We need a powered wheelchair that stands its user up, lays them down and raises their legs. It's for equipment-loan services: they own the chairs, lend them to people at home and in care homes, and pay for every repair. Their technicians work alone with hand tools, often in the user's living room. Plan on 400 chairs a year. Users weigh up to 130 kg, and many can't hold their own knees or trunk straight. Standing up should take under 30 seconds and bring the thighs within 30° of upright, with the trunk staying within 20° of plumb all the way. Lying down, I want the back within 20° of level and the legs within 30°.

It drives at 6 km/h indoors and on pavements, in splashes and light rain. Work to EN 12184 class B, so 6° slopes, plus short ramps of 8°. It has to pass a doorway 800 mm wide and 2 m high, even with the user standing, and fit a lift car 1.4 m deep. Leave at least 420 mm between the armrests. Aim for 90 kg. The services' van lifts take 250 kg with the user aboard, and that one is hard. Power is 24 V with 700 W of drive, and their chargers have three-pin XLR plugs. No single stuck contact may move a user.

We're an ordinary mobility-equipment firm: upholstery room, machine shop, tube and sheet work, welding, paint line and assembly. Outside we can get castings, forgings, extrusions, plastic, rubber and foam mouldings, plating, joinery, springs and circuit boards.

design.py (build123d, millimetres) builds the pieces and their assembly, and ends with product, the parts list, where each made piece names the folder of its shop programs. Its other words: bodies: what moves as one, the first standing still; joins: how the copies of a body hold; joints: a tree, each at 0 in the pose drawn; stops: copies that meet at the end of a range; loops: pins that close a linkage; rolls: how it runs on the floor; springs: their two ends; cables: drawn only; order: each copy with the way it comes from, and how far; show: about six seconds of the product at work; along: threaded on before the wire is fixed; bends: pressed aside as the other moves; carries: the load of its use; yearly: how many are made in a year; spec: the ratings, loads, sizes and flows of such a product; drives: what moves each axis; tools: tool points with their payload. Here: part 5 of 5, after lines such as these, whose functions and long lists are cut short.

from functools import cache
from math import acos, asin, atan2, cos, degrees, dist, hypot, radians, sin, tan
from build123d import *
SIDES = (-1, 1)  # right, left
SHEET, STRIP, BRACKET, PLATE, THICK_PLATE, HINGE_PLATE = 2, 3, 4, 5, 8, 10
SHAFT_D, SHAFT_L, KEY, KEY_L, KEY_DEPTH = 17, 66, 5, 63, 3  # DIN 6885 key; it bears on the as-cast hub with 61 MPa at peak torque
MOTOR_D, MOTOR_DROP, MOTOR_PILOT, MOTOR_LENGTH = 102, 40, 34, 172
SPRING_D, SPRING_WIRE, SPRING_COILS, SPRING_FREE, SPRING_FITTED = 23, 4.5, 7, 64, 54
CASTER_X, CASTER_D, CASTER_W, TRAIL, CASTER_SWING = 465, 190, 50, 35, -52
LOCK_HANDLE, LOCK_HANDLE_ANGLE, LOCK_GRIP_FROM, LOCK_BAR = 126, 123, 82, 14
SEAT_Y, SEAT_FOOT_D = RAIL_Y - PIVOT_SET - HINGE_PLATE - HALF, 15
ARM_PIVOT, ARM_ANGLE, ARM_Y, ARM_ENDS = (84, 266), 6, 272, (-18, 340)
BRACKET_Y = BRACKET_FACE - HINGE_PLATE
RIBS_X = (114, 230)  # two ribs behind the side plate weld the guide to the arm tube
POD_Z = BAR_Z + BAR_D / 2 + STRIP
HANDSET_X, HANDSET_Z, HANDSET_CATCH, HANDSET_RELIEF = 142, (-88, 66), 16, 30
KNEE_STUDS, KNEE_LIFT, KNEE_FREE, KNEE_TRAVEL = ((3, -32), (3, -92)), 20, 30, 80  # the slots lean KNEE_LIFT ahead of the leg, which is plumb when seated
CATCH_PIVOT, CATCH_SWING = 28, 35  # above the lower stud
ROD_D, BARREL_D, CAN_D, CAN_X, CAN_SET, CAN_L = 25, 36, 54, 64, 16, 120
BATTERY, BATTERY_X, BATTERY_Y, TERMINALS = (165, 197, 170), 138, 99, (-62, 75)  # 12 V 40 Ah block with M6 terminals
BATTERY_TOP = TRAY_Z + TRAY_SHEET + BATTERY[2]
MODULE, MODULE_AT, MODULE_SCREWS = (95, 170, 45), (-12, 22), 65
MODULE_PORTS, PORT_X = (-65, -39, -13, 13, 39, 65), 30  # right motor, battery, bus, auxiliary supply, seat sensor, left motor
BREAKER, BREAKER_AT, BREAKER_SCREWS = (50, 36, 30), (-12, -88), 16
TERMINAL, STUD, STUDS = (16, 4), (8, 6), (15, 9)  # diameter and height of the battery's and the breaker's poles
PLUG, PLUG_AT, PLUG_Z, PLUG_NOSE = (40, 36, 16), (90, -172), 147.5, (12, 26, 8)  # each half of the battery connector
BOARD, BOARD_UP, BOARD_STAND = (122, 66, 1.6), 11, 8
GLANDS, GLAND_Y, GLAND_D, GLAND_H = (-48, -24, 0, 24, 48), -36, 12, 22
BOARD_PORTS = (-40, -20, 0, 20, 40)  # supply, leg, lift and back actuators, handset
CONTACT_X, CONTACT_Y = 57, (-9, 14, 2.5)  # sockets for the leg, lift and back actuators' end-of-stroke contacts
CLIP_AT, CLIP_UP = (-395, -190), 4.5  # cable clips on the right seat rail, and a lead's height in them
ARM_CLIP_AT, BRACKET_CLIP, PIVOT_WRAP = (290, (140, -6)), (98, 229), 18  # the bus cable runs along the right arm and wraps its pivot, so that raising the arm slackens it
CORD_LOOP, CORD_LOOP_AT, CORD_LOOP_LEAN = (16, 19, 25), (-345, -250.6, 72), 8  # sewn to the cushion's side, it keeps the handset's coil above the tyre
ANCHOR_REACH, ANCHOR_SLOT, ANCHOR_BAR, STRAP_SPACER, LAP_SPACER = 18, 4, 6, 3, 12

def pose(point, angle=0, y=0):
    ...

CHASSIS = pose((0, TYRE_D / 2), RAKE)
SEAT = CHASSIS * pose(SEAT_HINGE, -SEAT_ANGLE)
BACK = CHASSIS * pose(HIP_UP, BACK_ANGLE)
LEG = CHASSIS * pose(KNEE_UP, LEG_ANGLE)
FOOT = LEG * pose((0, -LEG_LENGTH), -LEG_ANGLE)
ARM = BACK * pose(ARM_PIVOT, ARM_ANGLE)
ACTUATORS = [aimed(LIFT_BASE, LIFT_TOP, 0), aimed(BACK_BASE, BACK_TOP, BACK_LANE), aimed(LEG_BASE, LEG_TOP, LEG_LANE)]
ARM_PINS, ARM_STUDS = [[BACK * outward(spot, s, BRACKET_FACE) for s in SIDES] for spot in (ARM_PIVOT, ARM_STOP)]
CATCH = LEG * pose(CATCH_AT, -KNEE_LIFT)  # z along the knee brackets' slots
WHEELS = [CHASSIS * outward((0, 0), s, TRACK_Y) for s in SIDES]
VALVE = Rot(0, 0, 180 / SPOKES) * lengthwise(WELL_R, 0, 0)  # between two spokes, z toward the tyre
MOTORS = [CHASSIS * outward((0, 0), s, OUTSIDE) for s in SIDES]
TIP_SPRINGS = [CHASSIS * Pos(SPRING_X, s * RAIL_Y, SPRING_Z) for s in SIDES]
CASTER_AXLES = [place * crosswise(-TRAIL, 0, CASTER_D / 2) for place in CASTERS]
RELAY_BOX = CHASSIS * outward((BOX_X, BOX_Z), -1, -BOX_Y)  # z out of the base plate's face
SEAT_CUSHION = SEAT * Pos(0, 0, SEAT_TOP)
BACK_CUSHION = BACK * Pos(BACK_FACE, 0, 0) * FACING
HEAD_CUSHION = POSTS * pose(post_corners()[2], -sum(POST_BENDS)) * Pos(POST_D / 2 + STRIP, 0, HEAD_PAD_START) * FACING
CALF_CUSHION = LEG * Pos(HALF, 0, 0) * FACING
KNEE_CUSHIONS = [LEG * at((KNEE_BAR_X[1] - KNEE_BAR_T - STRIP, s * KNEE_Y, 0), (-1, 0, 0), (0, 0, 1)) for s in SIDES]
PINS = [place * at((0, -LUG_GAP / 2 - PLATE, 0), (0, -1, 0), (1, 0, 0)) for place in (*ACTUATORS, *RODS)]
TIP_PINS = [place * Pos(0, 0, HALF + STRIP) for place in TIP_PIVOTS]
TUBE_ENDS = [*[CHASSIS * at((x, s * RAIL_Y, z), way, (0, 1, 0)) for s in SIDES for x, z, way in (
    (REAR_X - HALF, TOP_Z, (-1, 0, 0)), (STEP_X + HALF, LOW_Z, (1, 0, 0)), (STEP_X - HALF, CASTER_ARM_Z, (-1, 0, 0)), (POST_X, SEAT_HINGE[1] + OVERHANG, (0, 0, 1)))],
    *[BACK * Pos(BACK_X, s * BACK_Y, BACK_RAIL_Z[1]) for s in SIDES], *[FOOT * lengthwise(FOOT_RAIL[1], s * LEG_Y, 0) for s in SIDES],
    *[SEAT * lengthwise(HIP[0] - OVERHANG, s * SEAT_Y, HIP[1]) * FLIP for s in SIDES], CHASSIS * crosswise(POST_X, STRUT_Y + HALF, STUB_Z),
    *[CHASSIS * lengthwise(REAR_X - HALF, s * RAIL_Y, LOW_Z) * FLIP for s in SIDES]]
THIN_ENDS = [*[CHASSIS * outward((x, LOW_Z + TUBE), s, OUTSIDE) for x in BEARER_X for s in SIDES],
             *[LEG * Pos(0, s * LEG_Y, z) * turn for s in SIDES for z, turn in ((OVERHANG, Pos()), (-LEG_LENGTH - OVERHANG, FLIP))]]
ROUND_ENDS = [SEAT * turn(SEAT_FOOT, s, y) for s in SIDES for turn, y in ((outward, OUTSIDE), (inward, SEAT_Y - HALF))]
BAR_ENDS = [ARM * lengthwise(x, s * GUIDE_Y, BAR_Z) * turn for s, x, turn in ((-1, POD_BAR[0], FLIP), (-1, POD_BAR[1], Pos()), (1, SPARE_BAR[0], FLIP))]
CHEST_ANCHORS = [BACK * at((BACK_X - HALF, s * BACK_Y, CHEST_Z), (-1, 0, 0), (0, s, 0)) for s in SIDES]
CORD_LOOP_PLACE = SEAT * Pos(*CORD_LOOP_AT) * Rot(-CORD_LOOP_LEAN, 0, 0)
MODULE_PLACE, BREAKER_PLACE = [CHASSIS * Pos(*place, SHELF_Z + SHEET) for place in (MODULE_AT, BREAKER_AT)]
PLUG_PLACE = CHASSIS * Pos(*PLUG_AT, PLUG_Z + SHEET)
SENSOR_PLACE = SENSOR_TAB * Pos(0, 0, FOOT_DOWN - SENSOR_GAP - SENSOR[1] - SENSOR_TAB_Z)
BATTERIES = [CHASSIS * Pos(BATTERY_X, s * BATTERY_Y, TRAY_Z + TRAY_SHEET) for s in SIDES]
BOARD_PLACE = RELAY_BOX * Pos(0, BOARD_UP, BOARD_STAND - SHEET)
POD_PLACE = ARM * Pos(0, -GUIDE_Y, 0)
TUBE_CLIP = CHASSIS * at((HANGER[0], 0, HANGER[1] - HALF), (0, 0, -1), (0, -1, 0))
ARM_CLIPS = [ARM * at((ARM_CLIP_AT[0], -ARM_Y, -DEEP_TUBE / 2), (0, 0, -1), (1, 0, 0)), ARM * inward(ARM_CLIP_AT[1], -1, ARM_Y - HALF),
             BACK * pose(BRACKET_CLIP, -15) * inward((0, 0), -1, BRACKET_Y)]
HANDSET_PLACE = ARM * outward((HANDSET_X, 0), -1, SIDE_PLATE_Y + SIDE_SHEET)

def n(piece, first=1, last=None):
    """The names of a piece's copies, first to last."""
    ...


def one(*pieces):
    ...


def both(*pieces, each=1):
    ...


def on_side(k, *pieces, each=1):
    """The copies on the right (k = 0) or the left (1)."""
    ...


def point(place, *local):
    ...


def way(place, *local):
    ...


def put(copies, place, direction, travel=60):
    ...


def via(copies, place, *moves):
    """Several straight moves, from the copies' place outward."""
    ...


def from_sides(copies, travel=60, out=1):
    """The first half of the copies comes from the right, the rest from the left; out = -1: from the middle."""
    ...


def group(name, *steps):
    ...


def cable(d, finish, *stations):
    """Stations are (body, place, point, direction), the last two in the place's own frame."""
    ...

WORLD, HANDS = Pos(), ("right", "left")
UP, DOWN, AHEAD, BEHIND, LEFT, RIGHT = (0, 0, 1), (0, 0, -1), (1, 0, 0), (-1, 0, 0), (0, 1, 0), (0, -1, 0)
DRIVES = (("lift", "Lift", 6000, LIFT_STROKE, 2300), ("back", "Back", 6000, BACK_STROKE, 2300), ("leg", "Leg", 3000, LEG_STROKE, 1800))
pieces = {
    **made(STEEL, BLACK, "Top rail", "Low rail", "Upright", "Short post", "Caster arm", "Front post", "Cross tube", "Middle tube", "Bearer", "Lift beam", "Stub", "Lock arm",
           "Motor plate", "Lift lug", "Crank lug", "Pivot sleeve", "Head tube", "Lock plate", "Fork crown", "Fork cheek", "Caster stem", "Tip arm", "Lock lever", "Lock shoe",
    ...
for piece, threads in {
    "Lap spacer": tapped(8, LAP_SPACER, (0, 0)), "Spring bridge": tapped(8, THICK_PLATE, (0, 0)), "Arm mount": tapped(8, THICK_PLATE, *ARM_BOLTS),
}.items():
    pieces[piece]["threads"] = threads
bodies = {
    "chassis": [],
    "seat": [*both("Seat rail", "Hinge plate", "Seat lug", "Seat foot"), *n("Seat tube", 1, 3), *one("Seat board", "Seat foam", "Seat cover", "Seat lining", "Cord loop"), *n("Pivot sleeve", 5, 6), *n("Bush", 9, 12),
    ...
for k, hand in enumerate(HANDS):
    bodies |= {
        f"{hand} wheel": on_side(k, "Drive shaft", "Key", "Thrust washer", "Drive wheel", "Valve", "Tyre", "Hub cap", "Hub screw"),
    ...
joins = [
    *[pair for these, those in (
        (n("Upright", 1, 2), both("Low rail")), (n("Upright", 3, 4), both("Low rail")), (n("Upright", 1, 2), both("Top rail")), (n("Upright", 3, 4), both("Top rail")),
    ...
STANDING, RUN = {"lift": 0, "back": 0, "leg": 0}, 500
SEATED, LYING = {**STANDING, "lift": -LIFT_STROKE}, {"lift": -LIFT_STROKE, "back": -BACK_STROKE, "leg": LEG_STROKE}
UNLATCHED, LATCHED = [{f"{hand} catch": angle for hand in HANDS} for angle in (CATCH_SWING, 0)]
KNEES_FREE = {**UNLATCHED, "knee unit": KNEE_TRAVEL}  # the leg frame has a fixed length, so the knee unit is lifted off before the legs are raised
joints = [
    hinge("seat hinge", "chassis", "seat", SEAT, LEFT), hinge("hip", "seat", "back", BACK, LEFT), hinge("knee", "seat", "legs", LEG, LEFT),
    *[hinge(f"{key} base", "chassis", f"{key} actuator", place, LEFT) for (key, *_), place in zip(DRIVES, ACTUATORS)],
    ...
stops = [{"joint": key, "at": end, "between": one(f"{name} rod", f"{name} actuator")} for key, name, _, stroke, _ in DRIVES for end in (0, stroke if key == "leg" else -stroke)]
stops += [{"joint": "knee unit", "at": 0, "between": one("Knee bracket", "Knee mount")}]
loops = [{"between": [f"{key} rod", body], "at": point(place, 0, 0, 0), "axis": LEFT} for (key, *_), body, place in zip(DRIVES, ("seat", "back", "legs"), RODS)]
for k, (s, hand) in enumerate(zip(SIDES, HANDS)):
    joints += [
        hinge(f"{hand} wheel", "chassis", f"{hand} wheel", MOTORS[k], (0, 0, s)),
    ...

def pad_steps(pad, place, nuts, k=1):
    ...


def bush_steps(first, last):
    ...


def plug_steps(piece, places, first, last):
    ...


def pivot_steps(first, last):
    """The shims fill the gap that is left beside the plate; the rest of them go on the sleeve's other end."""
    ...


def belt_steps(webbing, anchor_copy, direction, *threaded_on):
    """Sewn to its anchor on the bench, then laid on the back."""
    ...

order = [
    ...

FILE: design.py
    *bush_steps(1, 2), *plug_steps("Tube plug", TUBE_ENDS, 1, 8), *plug_steps("Tube plug", TUBE_ENDS, 15, 15), *plug_steps("Thin plug", THIN_ENDS, 1, 4),
    put(n("Tube plug", 16, 17), CHASSIS, BEHIND, 15), *[put(on_side(k, "Buffer", "Buffer stud"), CHASSIS, UP) for k in (0, 1)], put(both("Buffer nut"), CHASSIS, DOWN, 20),
    put(n("Standoff", 1, 6), RELAY_BOX, DOWN, 15), put(n("Clinch nut", 1, 4), RELAY_BOX, DOWN, 15), put(n("Gland", 1, 5), RELAY_BOX, DOWN, 15), put(n("Gland nut", 1, 5), RELAY_BOX, UP, 15),
    put(one("Drive module", "Breaker"), CHASSIS, UP, 200), put(n("Unit screw", 1, 4), CHASSIS, DOWN, 200),
    # Anti-tip rollers, drives and wheels
    *[step for k, hand in enumerate(HANDS) for step in (
        group(f"{hand} tip arm", {"put": on_side(k, "Tip arm")}, put(on_side(k, "Tip sleeve", "Roller axle"), WHEELS[k], UP), put(on_side(k, "Spring peg"), CHASSIS, UP),
              put(on_side(k, "Tip plug"), CHASSIS, BEHIND), *[put(on_side(k, piece), WHEELS[k], UP) for piece in ("Roller", "Roller washer", "Roller screw")],
              put(on_side(k, "Tip spring"), CHASSIS, UP), put(on_side(k, "Spring seat"), CHASSIS, UP)),
        put([f"@{hand} tip arm"], CHASSIS, BEHIND, 90), put(n("Clevis pin", 7 + k), WHEELS[k], UP), put(n("Clip", 7 + k), TIP_PINS[k], BEHIND, 10))],
    put(both("Preload screw"), CHASSIS, UP, 40),
    *[via(on_side(k, "Gearmotor", "Drive shaft"), CHASSIS, (0, -12 * s, 0), (0, 0, -4), (0, -(SHAFT_L + 26) * s, 0), (-3.5, 0, 0), (0, 0, -220)) for k, s in enumerate(SIDES)],
    *from_sides(both("Motor screw", each=4)), *from_sides(both("Thrust washer")), *[put(on_side(k, "Key"), MOTORS[k], AHEAD, 20) for k in (0, 1)],
    *[step for k, hand in enumerate(HANDS) for step in (
        group(f"{hand} wheel", {"put": on_side(k, "Drive wheel")}, put(on_side(k, "Valve"), WHEELS[k] * VALVE, UP), put(on_side(k, "Tyre"), WHEELS[k], UP, 80)), put([f"@{hand} wheel"], WHEELS[k], UP, 100))],
    *from_sides(both("Hub cap")), *from_sides(both("Hub screw")),
    # Parking locks
    *[step for k, hand in enumerate(HANDS) for step in (
        group(f"{hand} toggle", {"put": on_side(k, "Lock lever", "Shoe arm")}, put(on_side(k, "Lock shoe"), WHEELS[k], UP), put(on_side(k, "Lock grip"), CHASSIS * pose((0, 0), LOCK_HANDLE_ANGLE), AHEAD),
              *[put(copies, WHEELS[k], UP) for copies in (on_side(k, "Link washer", each=2), on_side(k, "Lock link"), on_side(k, "Link screw", each=2))],
              put(on_side(k, "Link nut", each=2), WHEELS[k], DOWN, 20)),
        *[put(copies, WHEELS[k], UP, 90) for copies in (
            on_side(k, "Friction washer", each=2), [f"@{hand} toggle"], on_side(k, "Wave washer", each=2), [*on_side(k, "Lock bolt", each=2), *on_side(k, "Stop screw")])],
        put([*on_side(k, "Lock nut", each=2), *on_side(k, "Stop nut")], WHEELS[k], DOWN, 13))],
    # Main casters
    *[step for k, hand in enumerate(HANDS) for rings in [lambda kind, j: [f"{kind} bearing {ring}-{2 * k + j}" for ring in ("inner", "outer")]] for step in (
        put(rings("Stem", 1), WORLD, DOWN, 20), put(on_side(k, "Stem spacer"), WORLD, UP), put(rings("Stem", 2), WORLD, UP, 20),
        group(f"{hand} caster wheel", {"put": on_side(k, "Caster hub", "Caster tyre")}, put(rings("Wheel", 1), CASTER_AXLES[k], DOWN, 20), put(on_side(k, "Hub spacer"), CASTER_AXLES[k], UP),
              put(rings("Wheel", 2), CASTER_AXLES[k], UP, 20)),
        group(f"{hand} caster", {"put": on_side(k, "Fork crown")}, put(on_side(k, "Fork cheek", each=2), WORLD, DOWN), put(on_side(k, "Caster stem"), WORLD, UP), put([f"@{hand} caster wheel"], WORLD, DOWN, 130),
              put(on_side(k, "Fork spacer", each=2), WORLD, DOWN, 0.1), put(on_side(k, "Caster axle"), CASTER_AXLES[k], UP, 90), put(on_side(k, "Axle nut"), CASTER_AXLES[k], DOWN, 20)),
        put([f"@{hand} caster"], WORLD, DOWN, 120), *[put(on_side(k, piece), WORLD, UP, 30) for piece in ("Stem washer", "Stem nut", "Head cap")])],
    # Electrics
    put(n("Cable clip", 4), CHASSIS, DOWN), put(n("Seat sensor"), CHASSIS, UP), put(n("Sensor nut", 1), CHASSIS, DOWN, 40), put(n("Sensor nut", 2), CHASSIS, UP, 40),
    put(one("Battery socket", "Battery plug"), CHASSIS, LEFT), put(both("Socket screw"), CHASSIS, UP),
    *[put(copies, RELAY_BOX, UP, 70) for copies in (n("Relay board"), n("Board screw", 1, 6), n("Pillar", 1, 4), n("Box gasket"))],
    via(n("Box cover"), RELAY_BOX, (0, 0, 62), (0, 150, 0)), put(n("Seal washer", 1, 4), RELAY_BOX, UP), put(n("Cover screw", 1, 4), RELAY_BOX, UP),
    # The actuators are pinned to the chassis; each frame's lugs then slide over a rod's eye
    via(one("Lift actuator", "Lift rod"), CHASSIS, (0, 0, 40), (-30, 0, 0), (0, 0, 450)), put(one("Back actuator", "Back rod"), CHASSIS, UP, 500),
    via(one("Leg actuator", "Leg rod"), CHASSIS, (30, 0, 15), (0, 0, 450)),
    *[step for k in (1, 2, 3) for step in (via(n("Clevis pin", k), CHASSIS, (0, -70, 0), (0, 0, 450)), put(n("Clip", k), PINS[k - 1], BEHIND, 14))],
    # Seat
    pad_steps("Seat", SEAT_CUSHION, (1, 4)),
    group("seat", {"put": both("Seat rail")}, put(n("Seat tube", 1, 3), SEAT, UP), put(both("Seat lug", "Seat foot"), SEAT, DOWN), *from_sides(both("Hinge plate")), put(n("Crush tube", 1, 4), SEAT, UP),
          *from_sides(n("Pivot sleeve", 5, 6)), *bush_steps(5, 6), put(n("Tube plug", 13, 14), SEAT, BEHIND), *plug_steps("Round plug", ROUND_ENDS, 1, 4),
          put(["@Seat pad 1"], SEAT, UP), put(n("Pad screw", 1, 4), SEAT, DOWN), put([*n("Cable clip", 1, 2), "Cord loop-1"], WORLD, RIGHT)),
    put(["@seat"], SEAT, UP, 200), *pivot_steps(1, 2),
    # Leg frame
    pad_steps("Calf", CALF_CUSHION, (15, 18)),
    group("leg frame", {"put": both("Leg rail")}, put(n("Leg tube", 1, 2), LEG, AHEAD), put(both("Leg lug"), LEG, BEHIND), *from_sides(n("Knee mount", 1, 4)),
          put(n("Crush tube", 9, 12), LEG, AHEAD), *from_sides(n("Heel tube", 1, 4)),
          *from_sides(n("Pivot sleeve", 3, 4)), *bush_steps(3, 4), *plug_steps("Thin plug", THIN_ENDS, 5, 8), put(["@Calf pad 1"], LEG, AHEAD), put(n("Pad screw", 7, 10), LEG, BEHIND)),
    put(["@leg frame"], LEG, AHEAD, 200), *pivot_steps(3, 4),
    # Back
    pad_steps("Back", BACK_CUSHION, (5, 10)),
    group("back", {"put": both("Back rail")}, put([*both("Back tube"), *n("Crush tube", 5, 8)], BACK, BEHIND), *from_sides(both("Hip plate"), 40, -1),
          group("hip tube", {"put": n("Hip tube")}, put(n("Crank lug", 3), WORLD, RIGHT, 150), put(n("Crank lug", 4), WORLD, LEFT, 350)), put(["@hip tube"], BACK, BEHIND, 120),
          put(both("Push handle", "Lap spacer"), BACK, BEHIND), put(both("Head socket"), BACK, UP), put(n("Weld nut", 5, 6), BACK, BEHIND), *from_sides(both("Outrigger")), *from_sides(both("Arm mount")),
          put(n("Tube plug", 9, 10), BACK, UP, 15), put(both("Push grip"), BACK, BEHIND, 100), *from_sides(both("Grip screw")),
          put(["@Back pad 1"], BACK, AHEAD, 200), put(n("Pad screw", 5, 6), BACK, BEHIND),
          put(both("Strap spacer"), BACK, BEHIND), *[step for k in (1, 2) for step in belt_steps(f"Shoulder strap-{k}", f"Belt anchor-{k + 2}", UP, f"Strap slide-{k}")],
          put(both("Belt anchor"), BACK, BEHIND), put(both("Buckle"), BACK, AHEAD), put(one("Latch", "Latch tongue"), BACK, AHEAD),
          {"put": one("Chest belt", "Chest flap"), "in_place": "threaded"},  # they come sewn to their anchors; the free ends go through the straps' loops and the latch
          put(n("Belt washer", 1, 4), BACK, BEHIND), put(both("Chest screw", "Strap screw"), BACK, BEHIND)),
    put(["@back"], BACK, UP, 200), *pivot_steps(5, 6),
    put(both("Lap anchor"), BACK, BEHIND), *[{"put": n(half), "in_place": "threaded"} for half in ("Lap belt", "Lap flap")],  # they come sewn to their anchors, and are drawn round the cushion
    put(both("Lap washer"), BACK, BEHIND, 20), put(both("Lap screw"), BACK, BEHIND, 20),
    via(n("Clevis pin", 4, 5), CHASSIS, (0, -40, 0), (-600, 0, 0)), put(n("Clevis pin", 6), WORLD, RIGHT, 40), *[put(n("Clip", k), place, BEHIND, 14) for k, place in enumerate(PINS[3:], 4)],
    # Foot frame
    group("foot frame", {"put": both("Foot rail")}, put(n("Leg tube", 3, 4), FOOT, UP), put(n("Foot bow"), FOOT, AHEAD), put(n("Nose plate"), WORLD, DOWN), put(both("Foot hoop"), FOOT, UP),
          *from_sides(both("Heel plate")), *from_sides(both("Foot socket")), put(n("Crush tube", 13, 16), FOOT, UP), put(n("Tube plug", 11, 12), FOOT, AHEAD, 15), put(n("Footplate"), FOOT, UP, 120),
          put(n("Footplate screw", 1, 4), FOOT, UP), put(n("Footplate nut", 1, 4), FOOT, DOWN, 20),
          *[put([f"Foot caster {part}-{k}" for part in ("stem", "fork", "axle", "wheel")], WORLD, DOWN) for k in (1, 2, 3)], put(n("Nose nut"), WORLD, UP, 30)),
    put(["@foot frame"], LEG, AHEAD, 120), *from_sides(both("Heel bolt", each=2)), *from_sides(both("Heel nut", each=2), 20, -1),
    # Knee unit
    *[pad_steps("Knee", place, (19 + 6 * k, 24 + 6 * k), k + 1) for k, place in enumerate(KNEE_CUSHIONS)],
    *from_sides(both("Knee washer", each=2)), *from_sides(both("Knee screw", each=2)),
    group("knee unit", {"put": ["@Knee pad 1", "@Knee pad 2"]}, put(both("Knee strap"), LEG, AHEAD), put(n("Short screw", 5, 8), LEG, AHEAD), put(both("Knee wing"), LEG, AHEAD, 200),
          put(n("Knee bar"), LEG, AHEAD), put(n("Knee pad screw", 1, 8), LEG, AHEAD), *from_sides(both("Knee bracket")), *from_sides(both("Catch pin")),
          *from_sides(both("Bar washer", each=4)), *from_sides(both("Bar bolt", each=4)), *from_sides(both("Bar nut", each=4), 15, -1)),
    via(["@knee unit"], CATCH, (0, 0, KNEE_FREE), (200, 0, 0)), *from_sides(both("Catch screw")),
    *[{**via(on_side(k, piece), CATCH, (0, -16 * s, 0), (30, 0, 0), (0, 0, -120)), **more} for k, s in enumerate(SIDES) for piece, more in (
        ("Catch washer", {}), ("Knee catch", {"turn": {"at": point(CATCH, 0, 0, 0), "axis": RIGHT, "angle": CATCH_SWING - 1}}), ("Catch nut", {}))],
    # Headrest
    pad_steps("Head", HEAD_CUSHION, (11, 14)),
    group("headrest", {"put": both("Head post")}, put(n("Head plate"), HEAD_CUSHION, UP), put(both("Post plug"), HEAD_CUSHION, AHEAD),
          put(["@Head pad 1"], HEAD_CUSHION, UP), put(n("Short screw", 1, 4), HEAD_CUSHION, DOWN)),
    put(["@headrest"], BACK, UP, 130), put(n("Knob", 5, 6), BACK, BEHIND),
    # Armrests
    *[step for k, hand in enumerate(HANDS) for step in (
        group(f"{hand} arm bracket", {"put": on_side(k, "Arm bracket")}, put(on_side(k, "Arm pin", "Arm stud"), ARM_PINS[k], UP),
              *[put(on_side(k, piece, each=2), ARM_PINS[k], DOWN) for piece in ("Arm washer", "Arm nut")], *([put(n("Cable clip", 6), WORLD, LEFT)] if k == 0 else [])),
        put([f"@{hand} arm bracket"], ARM_PINS[k], UP))],
    *from_sides(both("Bracket washer")), *from_sides(both("Lower bracket screw")), *from_sides(both("Arm stop")), *from_sides(both("Upper bracket screw")),
    *[step for k, (s, hand) in enumerate(zip(SIDES, HANDS)) for step in (
        group(f"{hand} arm", {"put": on_side(k, "Arm tube")}, put([*on_side(k, "Arm sleeve"), *on_side(k, "Guide rib", each=2), *n("Crush tube", 17 + 2 * k, 18 + 2 * k)], WORLD, (0, s, 0)),
              put(on_side(k, "Bar guide"), ARM, DOWN), put(on_side(k, "Weld nut", each=2), ARM, DOWN),
              *from_sides(on_side(k, "Arm bush", each=2)[::-s], 20), put(on_side(k, "Arm pad"), ARM, UP), put(on_side(k, "Arm plug"), ARM, BEHIND),
              *from_sides(on_side(k, "Reflector", each=2)), *[put(copies, WORLD, (0, s, 0), 70) for copies in (on_side(k, "Side spacer", each=2), on_side(k, "Side plate"), on_side(k, "Side bolt", each=2))],
              put(on_side(k, "Side nut", each=2), WORLD, (0, -s, 0), 20)),
        put([f"@{hand} arm"], WORLD, (0, s, 0), 100))],
    *from_sides(both("Arm end washer")), *from_sides(both("Arm end screw")),
    group("pod", {"put": n("Pod bar")}, put(n("Pod plate"), ARM, UP), put(one("Joystick pod", "Joystick"), ARM, UP), put(both("Pod screw"), ARM, DOWN)),
    put(["@pod"], ARM, AHEAD, 450), put(n("Spare bar"), ARM, AHEAD, 400), put(n("Accessory clamp"), ARM, AHEAD), *plug_steps("Bar plug", BAR_ENDS, 1, 3),
    put(n("Knob", 1, 4), ARM, DOWN, 30), put(n("Handset"), ARM, UP), put(n("Cable clip", 3), ARM, DOWN, 20), put(n("Cable clip", 5), WORLD, LEFT),
    # The batteries go in last, and are changed the same way with the seat raised: down the left bay, the right one then across the tray.
    # If they are dead, a 24 V pack plugged into the battery socket raises the seat
    via(n("Battery", 1), CHASSIS, (0, 2 * BATTERY_Y, 0), (0, 0, 360), (0, 300, 0)), via(n("Battery", 2), CHASSIS, (0, 0, 360), (0, 300, 0)),
    {"put": n("Battery strap"), "in_place": "tied"}, put([*n("Terminal boot", 1, 4), *both("Stud boot")], CHASSIS, UP, 20),
]


def on_chassis(*stations):
    return [("chassis", CHASSIS, *station) for station in stations]


def port(k, y=0):
    return "chassis", MODULE_PLACE, (PORT_X, MODULE_PORTS[k] + y, MODULE[2] + 6), DOWN


def terminal(s, e, heading):
    return "chassis", BATTERIES[s > 0], (TERMINALS[0], e * TERMINALS[1], BATTERY[2] + TERMINAL[1]), heading


def stud(e, heading):
    return "chassis", BREAKER_PLACE, (STUDS[0], e * STUDS[1], BREAKER[2] + STUD[1]), heading


def pole(end, e):
    return "chassis", PLUG_PLACE, (end * PLUG[0], e * 8, PLUG[2] / 2), AHEAD


def into_box(k):
    """Through a gland and up into the terminal above it."""
    return [("chassis", RELAY_BOX, (GLANDS[k], GLAND_Y, -SHEET - GLAND_H), UP), ("chassis", RELAY_BOX, (GLANDS[k], GLAND_Y, 7), UP),
            ("chassis", BOARD_PLACE, (BOARD_PORTS[k], 4.5 - BOARD[1] / 2, 9), LEFT)]


def down_the_seat(z, y):
    """Clipped along the right seat rail, then round the seat hinge."""
    return [*[("seat", SEAT, (x, -SEAT_Y - 17, z), AHEAD) for x in CLIP_AT], ("seat", SEAT, (-115, -SEAT_Y - 17, z - 30), (1, 0.2, -0.3)),
            ("seat", SEAT, (-55, y, -28), AHEAD), ("chassis", CHASSIS, (430, y, 190), DOWN)]


# Rails: two 12 V 40 Ah blocks in series give 24 V, through the 80 A breaker, which is also the master switch, and the 120 A battery plug (10 mm2) to the drive module.
#   Drive motors, 2 x 350 W, 18 A rated and 40 A peak, and their 24 V 0.5 A brakes: the module's H-bridges and brake outputs, one four-core lead each (2 x 4 + 2 x 0.5 mm2).
#   Joystick pod with power key and charging socket, 24 V 5 A: the module's bus cable. A released stick cuts the drives and drops the brakes.
#   The power key is the user's stop button: it opens the module's main relay, which feeds the bridges, the brakes and the auxiliary output.
#   Seat sensor, 24 V 10 mA: the module's first inhibit input, which allows only a creep while standing.
#   Mid-stroke contact of the back actuator, open beyond 30 degrees of recline: the second inhibit input, which stops the drives and sets the brakes.
#   Relay board, 24 V 10 A fuse: the module's auxiliary output (1.5 mm2), which is off while the chair drives. Each actuator (5 A peak, 1 mm2) has a resettable fuse that opens on a stall.
#   Each of its leads reaches plus through two relays of its own in series, and either of them lays it on minus: one welded contact moves nothing, and the way back still works.
#   End-of-stroke contacts, two more cores in each actuator's lead: in series with the coils for standing up, reclining and raising the legs.
#   Handset, 24 V 0.1 A behind its own 0.5 A fuse: 13-core lead (0.08 mm2); each button has two contacts, and each feeds one coil of its pair, so a stuck one moves nothing.
RED, LEAD = "red plastic", "black rubber"
HANDSET_LOOP = [("back", BACK, (212, -296, -40), (-0.55, 0.1, -1)), ("seat", CORD_LOOP_PLACE, (0, 0, CORD_LOOP[2] / 2), DOWN), ("seat", CORD_LOOP_PLACE, (0, 0, -CORD_LOOP[2] / 2), DOWN),
                ("seat", SEAT, (-395, -256, 22), (-1, 0.2, -0.3)), ("seat", SEAT, (-425, -232, 13), (-0.2, 1, -0.1))]
cables = [
    cable(6, LEAD, terminal(-1, 1, UP), *on_chassis(((76, 0, BATTERY_TOP + 28), LEFT)), terminal(1, -1, DOWN)),
    cable(6, RED, terminal(-1, -1, UP), *on_chassis(((40, -140, 120), (-1, 1, 0))), stud(-1, DOWN)),
    cable(6, RED, stud(1, UP), *on_chassis(((-14, -112, 104), (-0.2, -1, 0.15)), ((-12, -166, 124), (0.3, -0.6, 1))), pole(-1, -1)),
    cable(6, LEAD, terminal(1, 1, UP), *on_chassis(((46, 110, 138), (-0.3, -1, 0)), ((32, -10, 136), (-0.1, -1, -0.2)), ((24, -104, 108), (-0.1, -1, 0)), ((10, -158, 128), (0, -0.5, 1))), pole(-1, 1)),
    *[cable(6, finish, pole(1, e), *on_chassis(((152 - 4 * e, -143, 160 - 4 * e), (0, 0.6, -1)), ((132 - 6 * e, -130, 118), (-0.5, 0.4, -1)),
                                              ((92 - 6 * e, -100, 106), (-0.7, 1, 0)), ((48, -30 + 6 * e, 126), (-1, 0.7, 0.1))), port(1, 4 * e))
      for e, finish in zip(SIDES, (RED, LEAD))],
    *[cable(8, LEAD, *on_chassis(((-45, s * 105, -MOTOR_DROP), BEHIND), ((-94, s * 100, 25), UP), ((-30, MODULE_AT[1] + MODULE_PORTS[k], 122), AHEAD)), port(k)) for s, k in zip(SIDES, (0, 5))],
    cable(4, LEAD, ("chassis", SENSOR_PLACE, (0, 0, 0), DOWN), *on_chassis(((36, -197, 158), DOWN), ((34, -160, 136), LEFT), ((20, -80, 132), (-0.2, 1, 0)), ((12, 20, 140), (0, 1, -0.1))), port(4, -4)),
    cable(4, LEAD, ("back actuator", ACTUATORS[1], (CAN_X, CAN_D / 2 - CAN_SET, 60), LEFT),
          *on_chassis(((330, -55, 190), (-0.5, 0, -1)), ((250, -45, 153), BEHIND), ((60, -25, 146), (-1, 0.3, 0)), ((30, 40, 138), (-0.2, 1, -0.3))), port(4, 4)),
    cable(5, LEAD, ("chassis", MODULE_PLACE, port(3)[2], UP), *on_chassis(((44, -4, 124), (1, -0.8, 0)), ((168, -50, 108), (1, -0.8, 0)), ((228, -105, 106), (1, -0.8, -0.1)), ((288, -150, 68), (1, -0.7, -0.6))), *into_box(0)),
    cable(5, LEAD, ("leg actuator", ACTUATORS[2], (CAN_X, 60, -CAN_SET - CAN_D / 2), DOWN), *on_chassis(((275, 90, 95), (-0.6, -1, 0))), ("chassis", TUBE_CLIP, (0, 0, CLIP_UP), AHEAD),
          *on_chassis(((272, -70, 68), (0.5, -1, -0.9)), ((328, -150, 38), (0.5, -1, 0.1))), *into_box(1)),

    cable(5, LEAD, ("lift actuator", ACTUATORS[0], (CAN_X, -27, 0), RIGHT), *on_chassis(((360, -120, 10), (0, -1, 0.6))), *into_box(2)),
    cable(5, LEAD, ("back actuator", ACTUATORS[1], (CAN_X, -CAN_SET - CAN_D / 2, 60), RIGHT), *on_chassis(((335, -180, 170), DOWN), ((387, -168, 85), (0.1, 0, -1))), *into_box(3)),
    cable(5, LEAD, ("right arm", HANDSET_PLACE, (0, HANDSET_Z[0] - HANDSET_RELIEF, 9), RIGHT), ("back", BACK, (250, -308, 70), (-0.1, 0, -1)), *HANDSET_LOOP, *down_the_seat(13, -184),
          *on_chassis(((413, -166, 88), (-0.1, 0, -1))), *into_box(4)),
    cable(12, LEAD, *HANDSET_LOOP),  # its coiled length
    cable(5, LEAD, ("right arm", POD_PLACE, (374, 0, POD_Z + 14), BEHIND), ("right arm", ARM_CLIPS[0], (0, 0, CLIP_UP), BEHIND), ("right arm", ARM, (RIBS_X[1], 18 - ARM_Y, -28), (-1, 0.1, 0.15)),
          ("right arm", ARM_CLIPS[1], (0, 0, CLIP_UP), BEHIND), ("right arm", ARM, (72, 6 - BRACKET_Y, 10), (-1, 0, 0.2)),
          *[(body, ARM * pose((0, 0), angle), (PIVOT_WRAP, 6 - BRACKET_Y, 0), UP) for body, angle in (("right arm", 85), ("back", 190))],
          ("back", ARM_CLIPS[2], (0, 0, CLIP_UP), AHEAD),
          ("back", BACK, (140, -246, 180), (0, -0.15, -1)), ("back", BACK, (114, -256, 90), (-0.25, 0, -1)), ("back", BACK, (84, -252, -20), (-0.6, 0.2, -1)),
          ("seat", SEAT, (-455, -222, 3), (0.8, 0.8, -0.2)), *down_the_seat(3, -194),
          *on_chassis(((385, -196, 148), BEHIND), ((262, -182, 110), (-1, 0.3, -0.1)), ((168, -110, 108), (-1, 0.8, 0)), ((60, -2, 116), (-1, 0.4, 0))), port(2)),
    *[cable(2, LEAD, into_box(k)[1], ("chassis", BOARD_PLACE, (GLANDS[k] + 16, GLAND_Y - BOARD_UP + 3, 16 + 3 * k), AHEAD),
            ("chassis", BOARD_PLACE, (CONTACT_X, y - 14, 19 + 3 * k), LEFT), ("chassis", BOARD_PLACE, (CONTACT_X, y + 1.25, 8.5), DOWN))
      for k, y in enumerate(CONTACT_Y, 1)],  # the contacts' cores, from where each lead's sheath ends
]

product = {
    "name": "Standing and reclining power wheelchair",
    "yearly": 400,
    "pieces": pieces,
    "bodies": bodies,
    "joins": joins,
    "joints": joints,
    "stops": stops,
    "loops": loops,
    "springs": [{"copy": f"Tip spring-{k}", "from": [f"{hand} tip arm", point(place, 0, 0, 0)], "to": ["chassis", point(place, 0, 0, SPRING_FITTED)]}
                for k, (hand, place) in enumerate(zip(HANDS, TIP_SPRINGS), 1)],
    "drives": [*[{"joint": f"{hand} wheel", "by": on_side(k, "Gearmotor", "Drive shaft"), "rated": 33, "peak": 60, "speed": 470, "brake": True} for k, hand in enumerate(HANDS)],
               *[{"joint": key, "by": one(f"{name} actuator", f"{name} rod"), "rated": newtons, "peak": newtons, "speed": 7.5, "brake": True} for key, name, newtons, *_ in DRIVES]],
    "tools": [{"on": "Seat board-1", "at": point(SEAT, -280, 0, 110), "payload_kg": 130}],
    "rolls": {"along": AHEAD, "wheels": [[f"{hand} wheel", f"Tyre-{k}"] for k, hand in enumerate(HANDS, 1)]},
    "bends": [[belt, f"Seat {layer}-1"] for belt in one("Lap belt", "Lap flap") for layer in ("cover", "foam", "board")],  # limp webbing, which the lowered seat lifts and folds
    "cables": cables,
    "order": order,
    "carries": [{"on": ["Footplate-1"], "newtons": 1300}],
    "show": [{"move": SEATED, "seconds": 1.4}, {"move": {**SEATED, **UNLATCHED}, "seconds": 0.2}, {"move": {**SEATED, **KNEES_FREE}, "seconds": 0.3},
             {"move": {**LYING, **KNEES_FREE, **{f"{hand} swivel": -CASTER_SWING for hand in HANDS}}, "seconds": 1.1}, {"move": {**SEATED, **KNEES_FREE}, "seconds": 0.9},
             {"move": {**SEATED, **UNLATCHED, "knee unit": 0}, "seconds": 0.3}, {"move": {**SEATED, **LATCHED}, "seconds": 0.2},
             {"move": {**SEATED, "roll": RUN, **{f"{hand} caster": degrees(2 * RUN / CASTER_D) for hand in HANDS}}, "seconds": 1},
             {"move": STANDING, "seconds": 1.5}],
    "spec": {"size": [1200, None, 1820], "grams": 90000, "volts": 24, "watts": 700,
             "loads": [{"on": "Knee bar-1", "newtons": 700, "way": way(LEG, *AHEAD)}, {"on": "Arm tube-1", "newtons": 500, "way": DOWN, "at": point(ARM, 280, -ARM_Y, 0)},
                       {"on": "Belt anchor-1", "newtons": 700, "way": way(BACK, 1, -1, 0), "at": point(CHEST_ANCHORS[0], ANCHOR_REACH, 0, 0)}]},
}
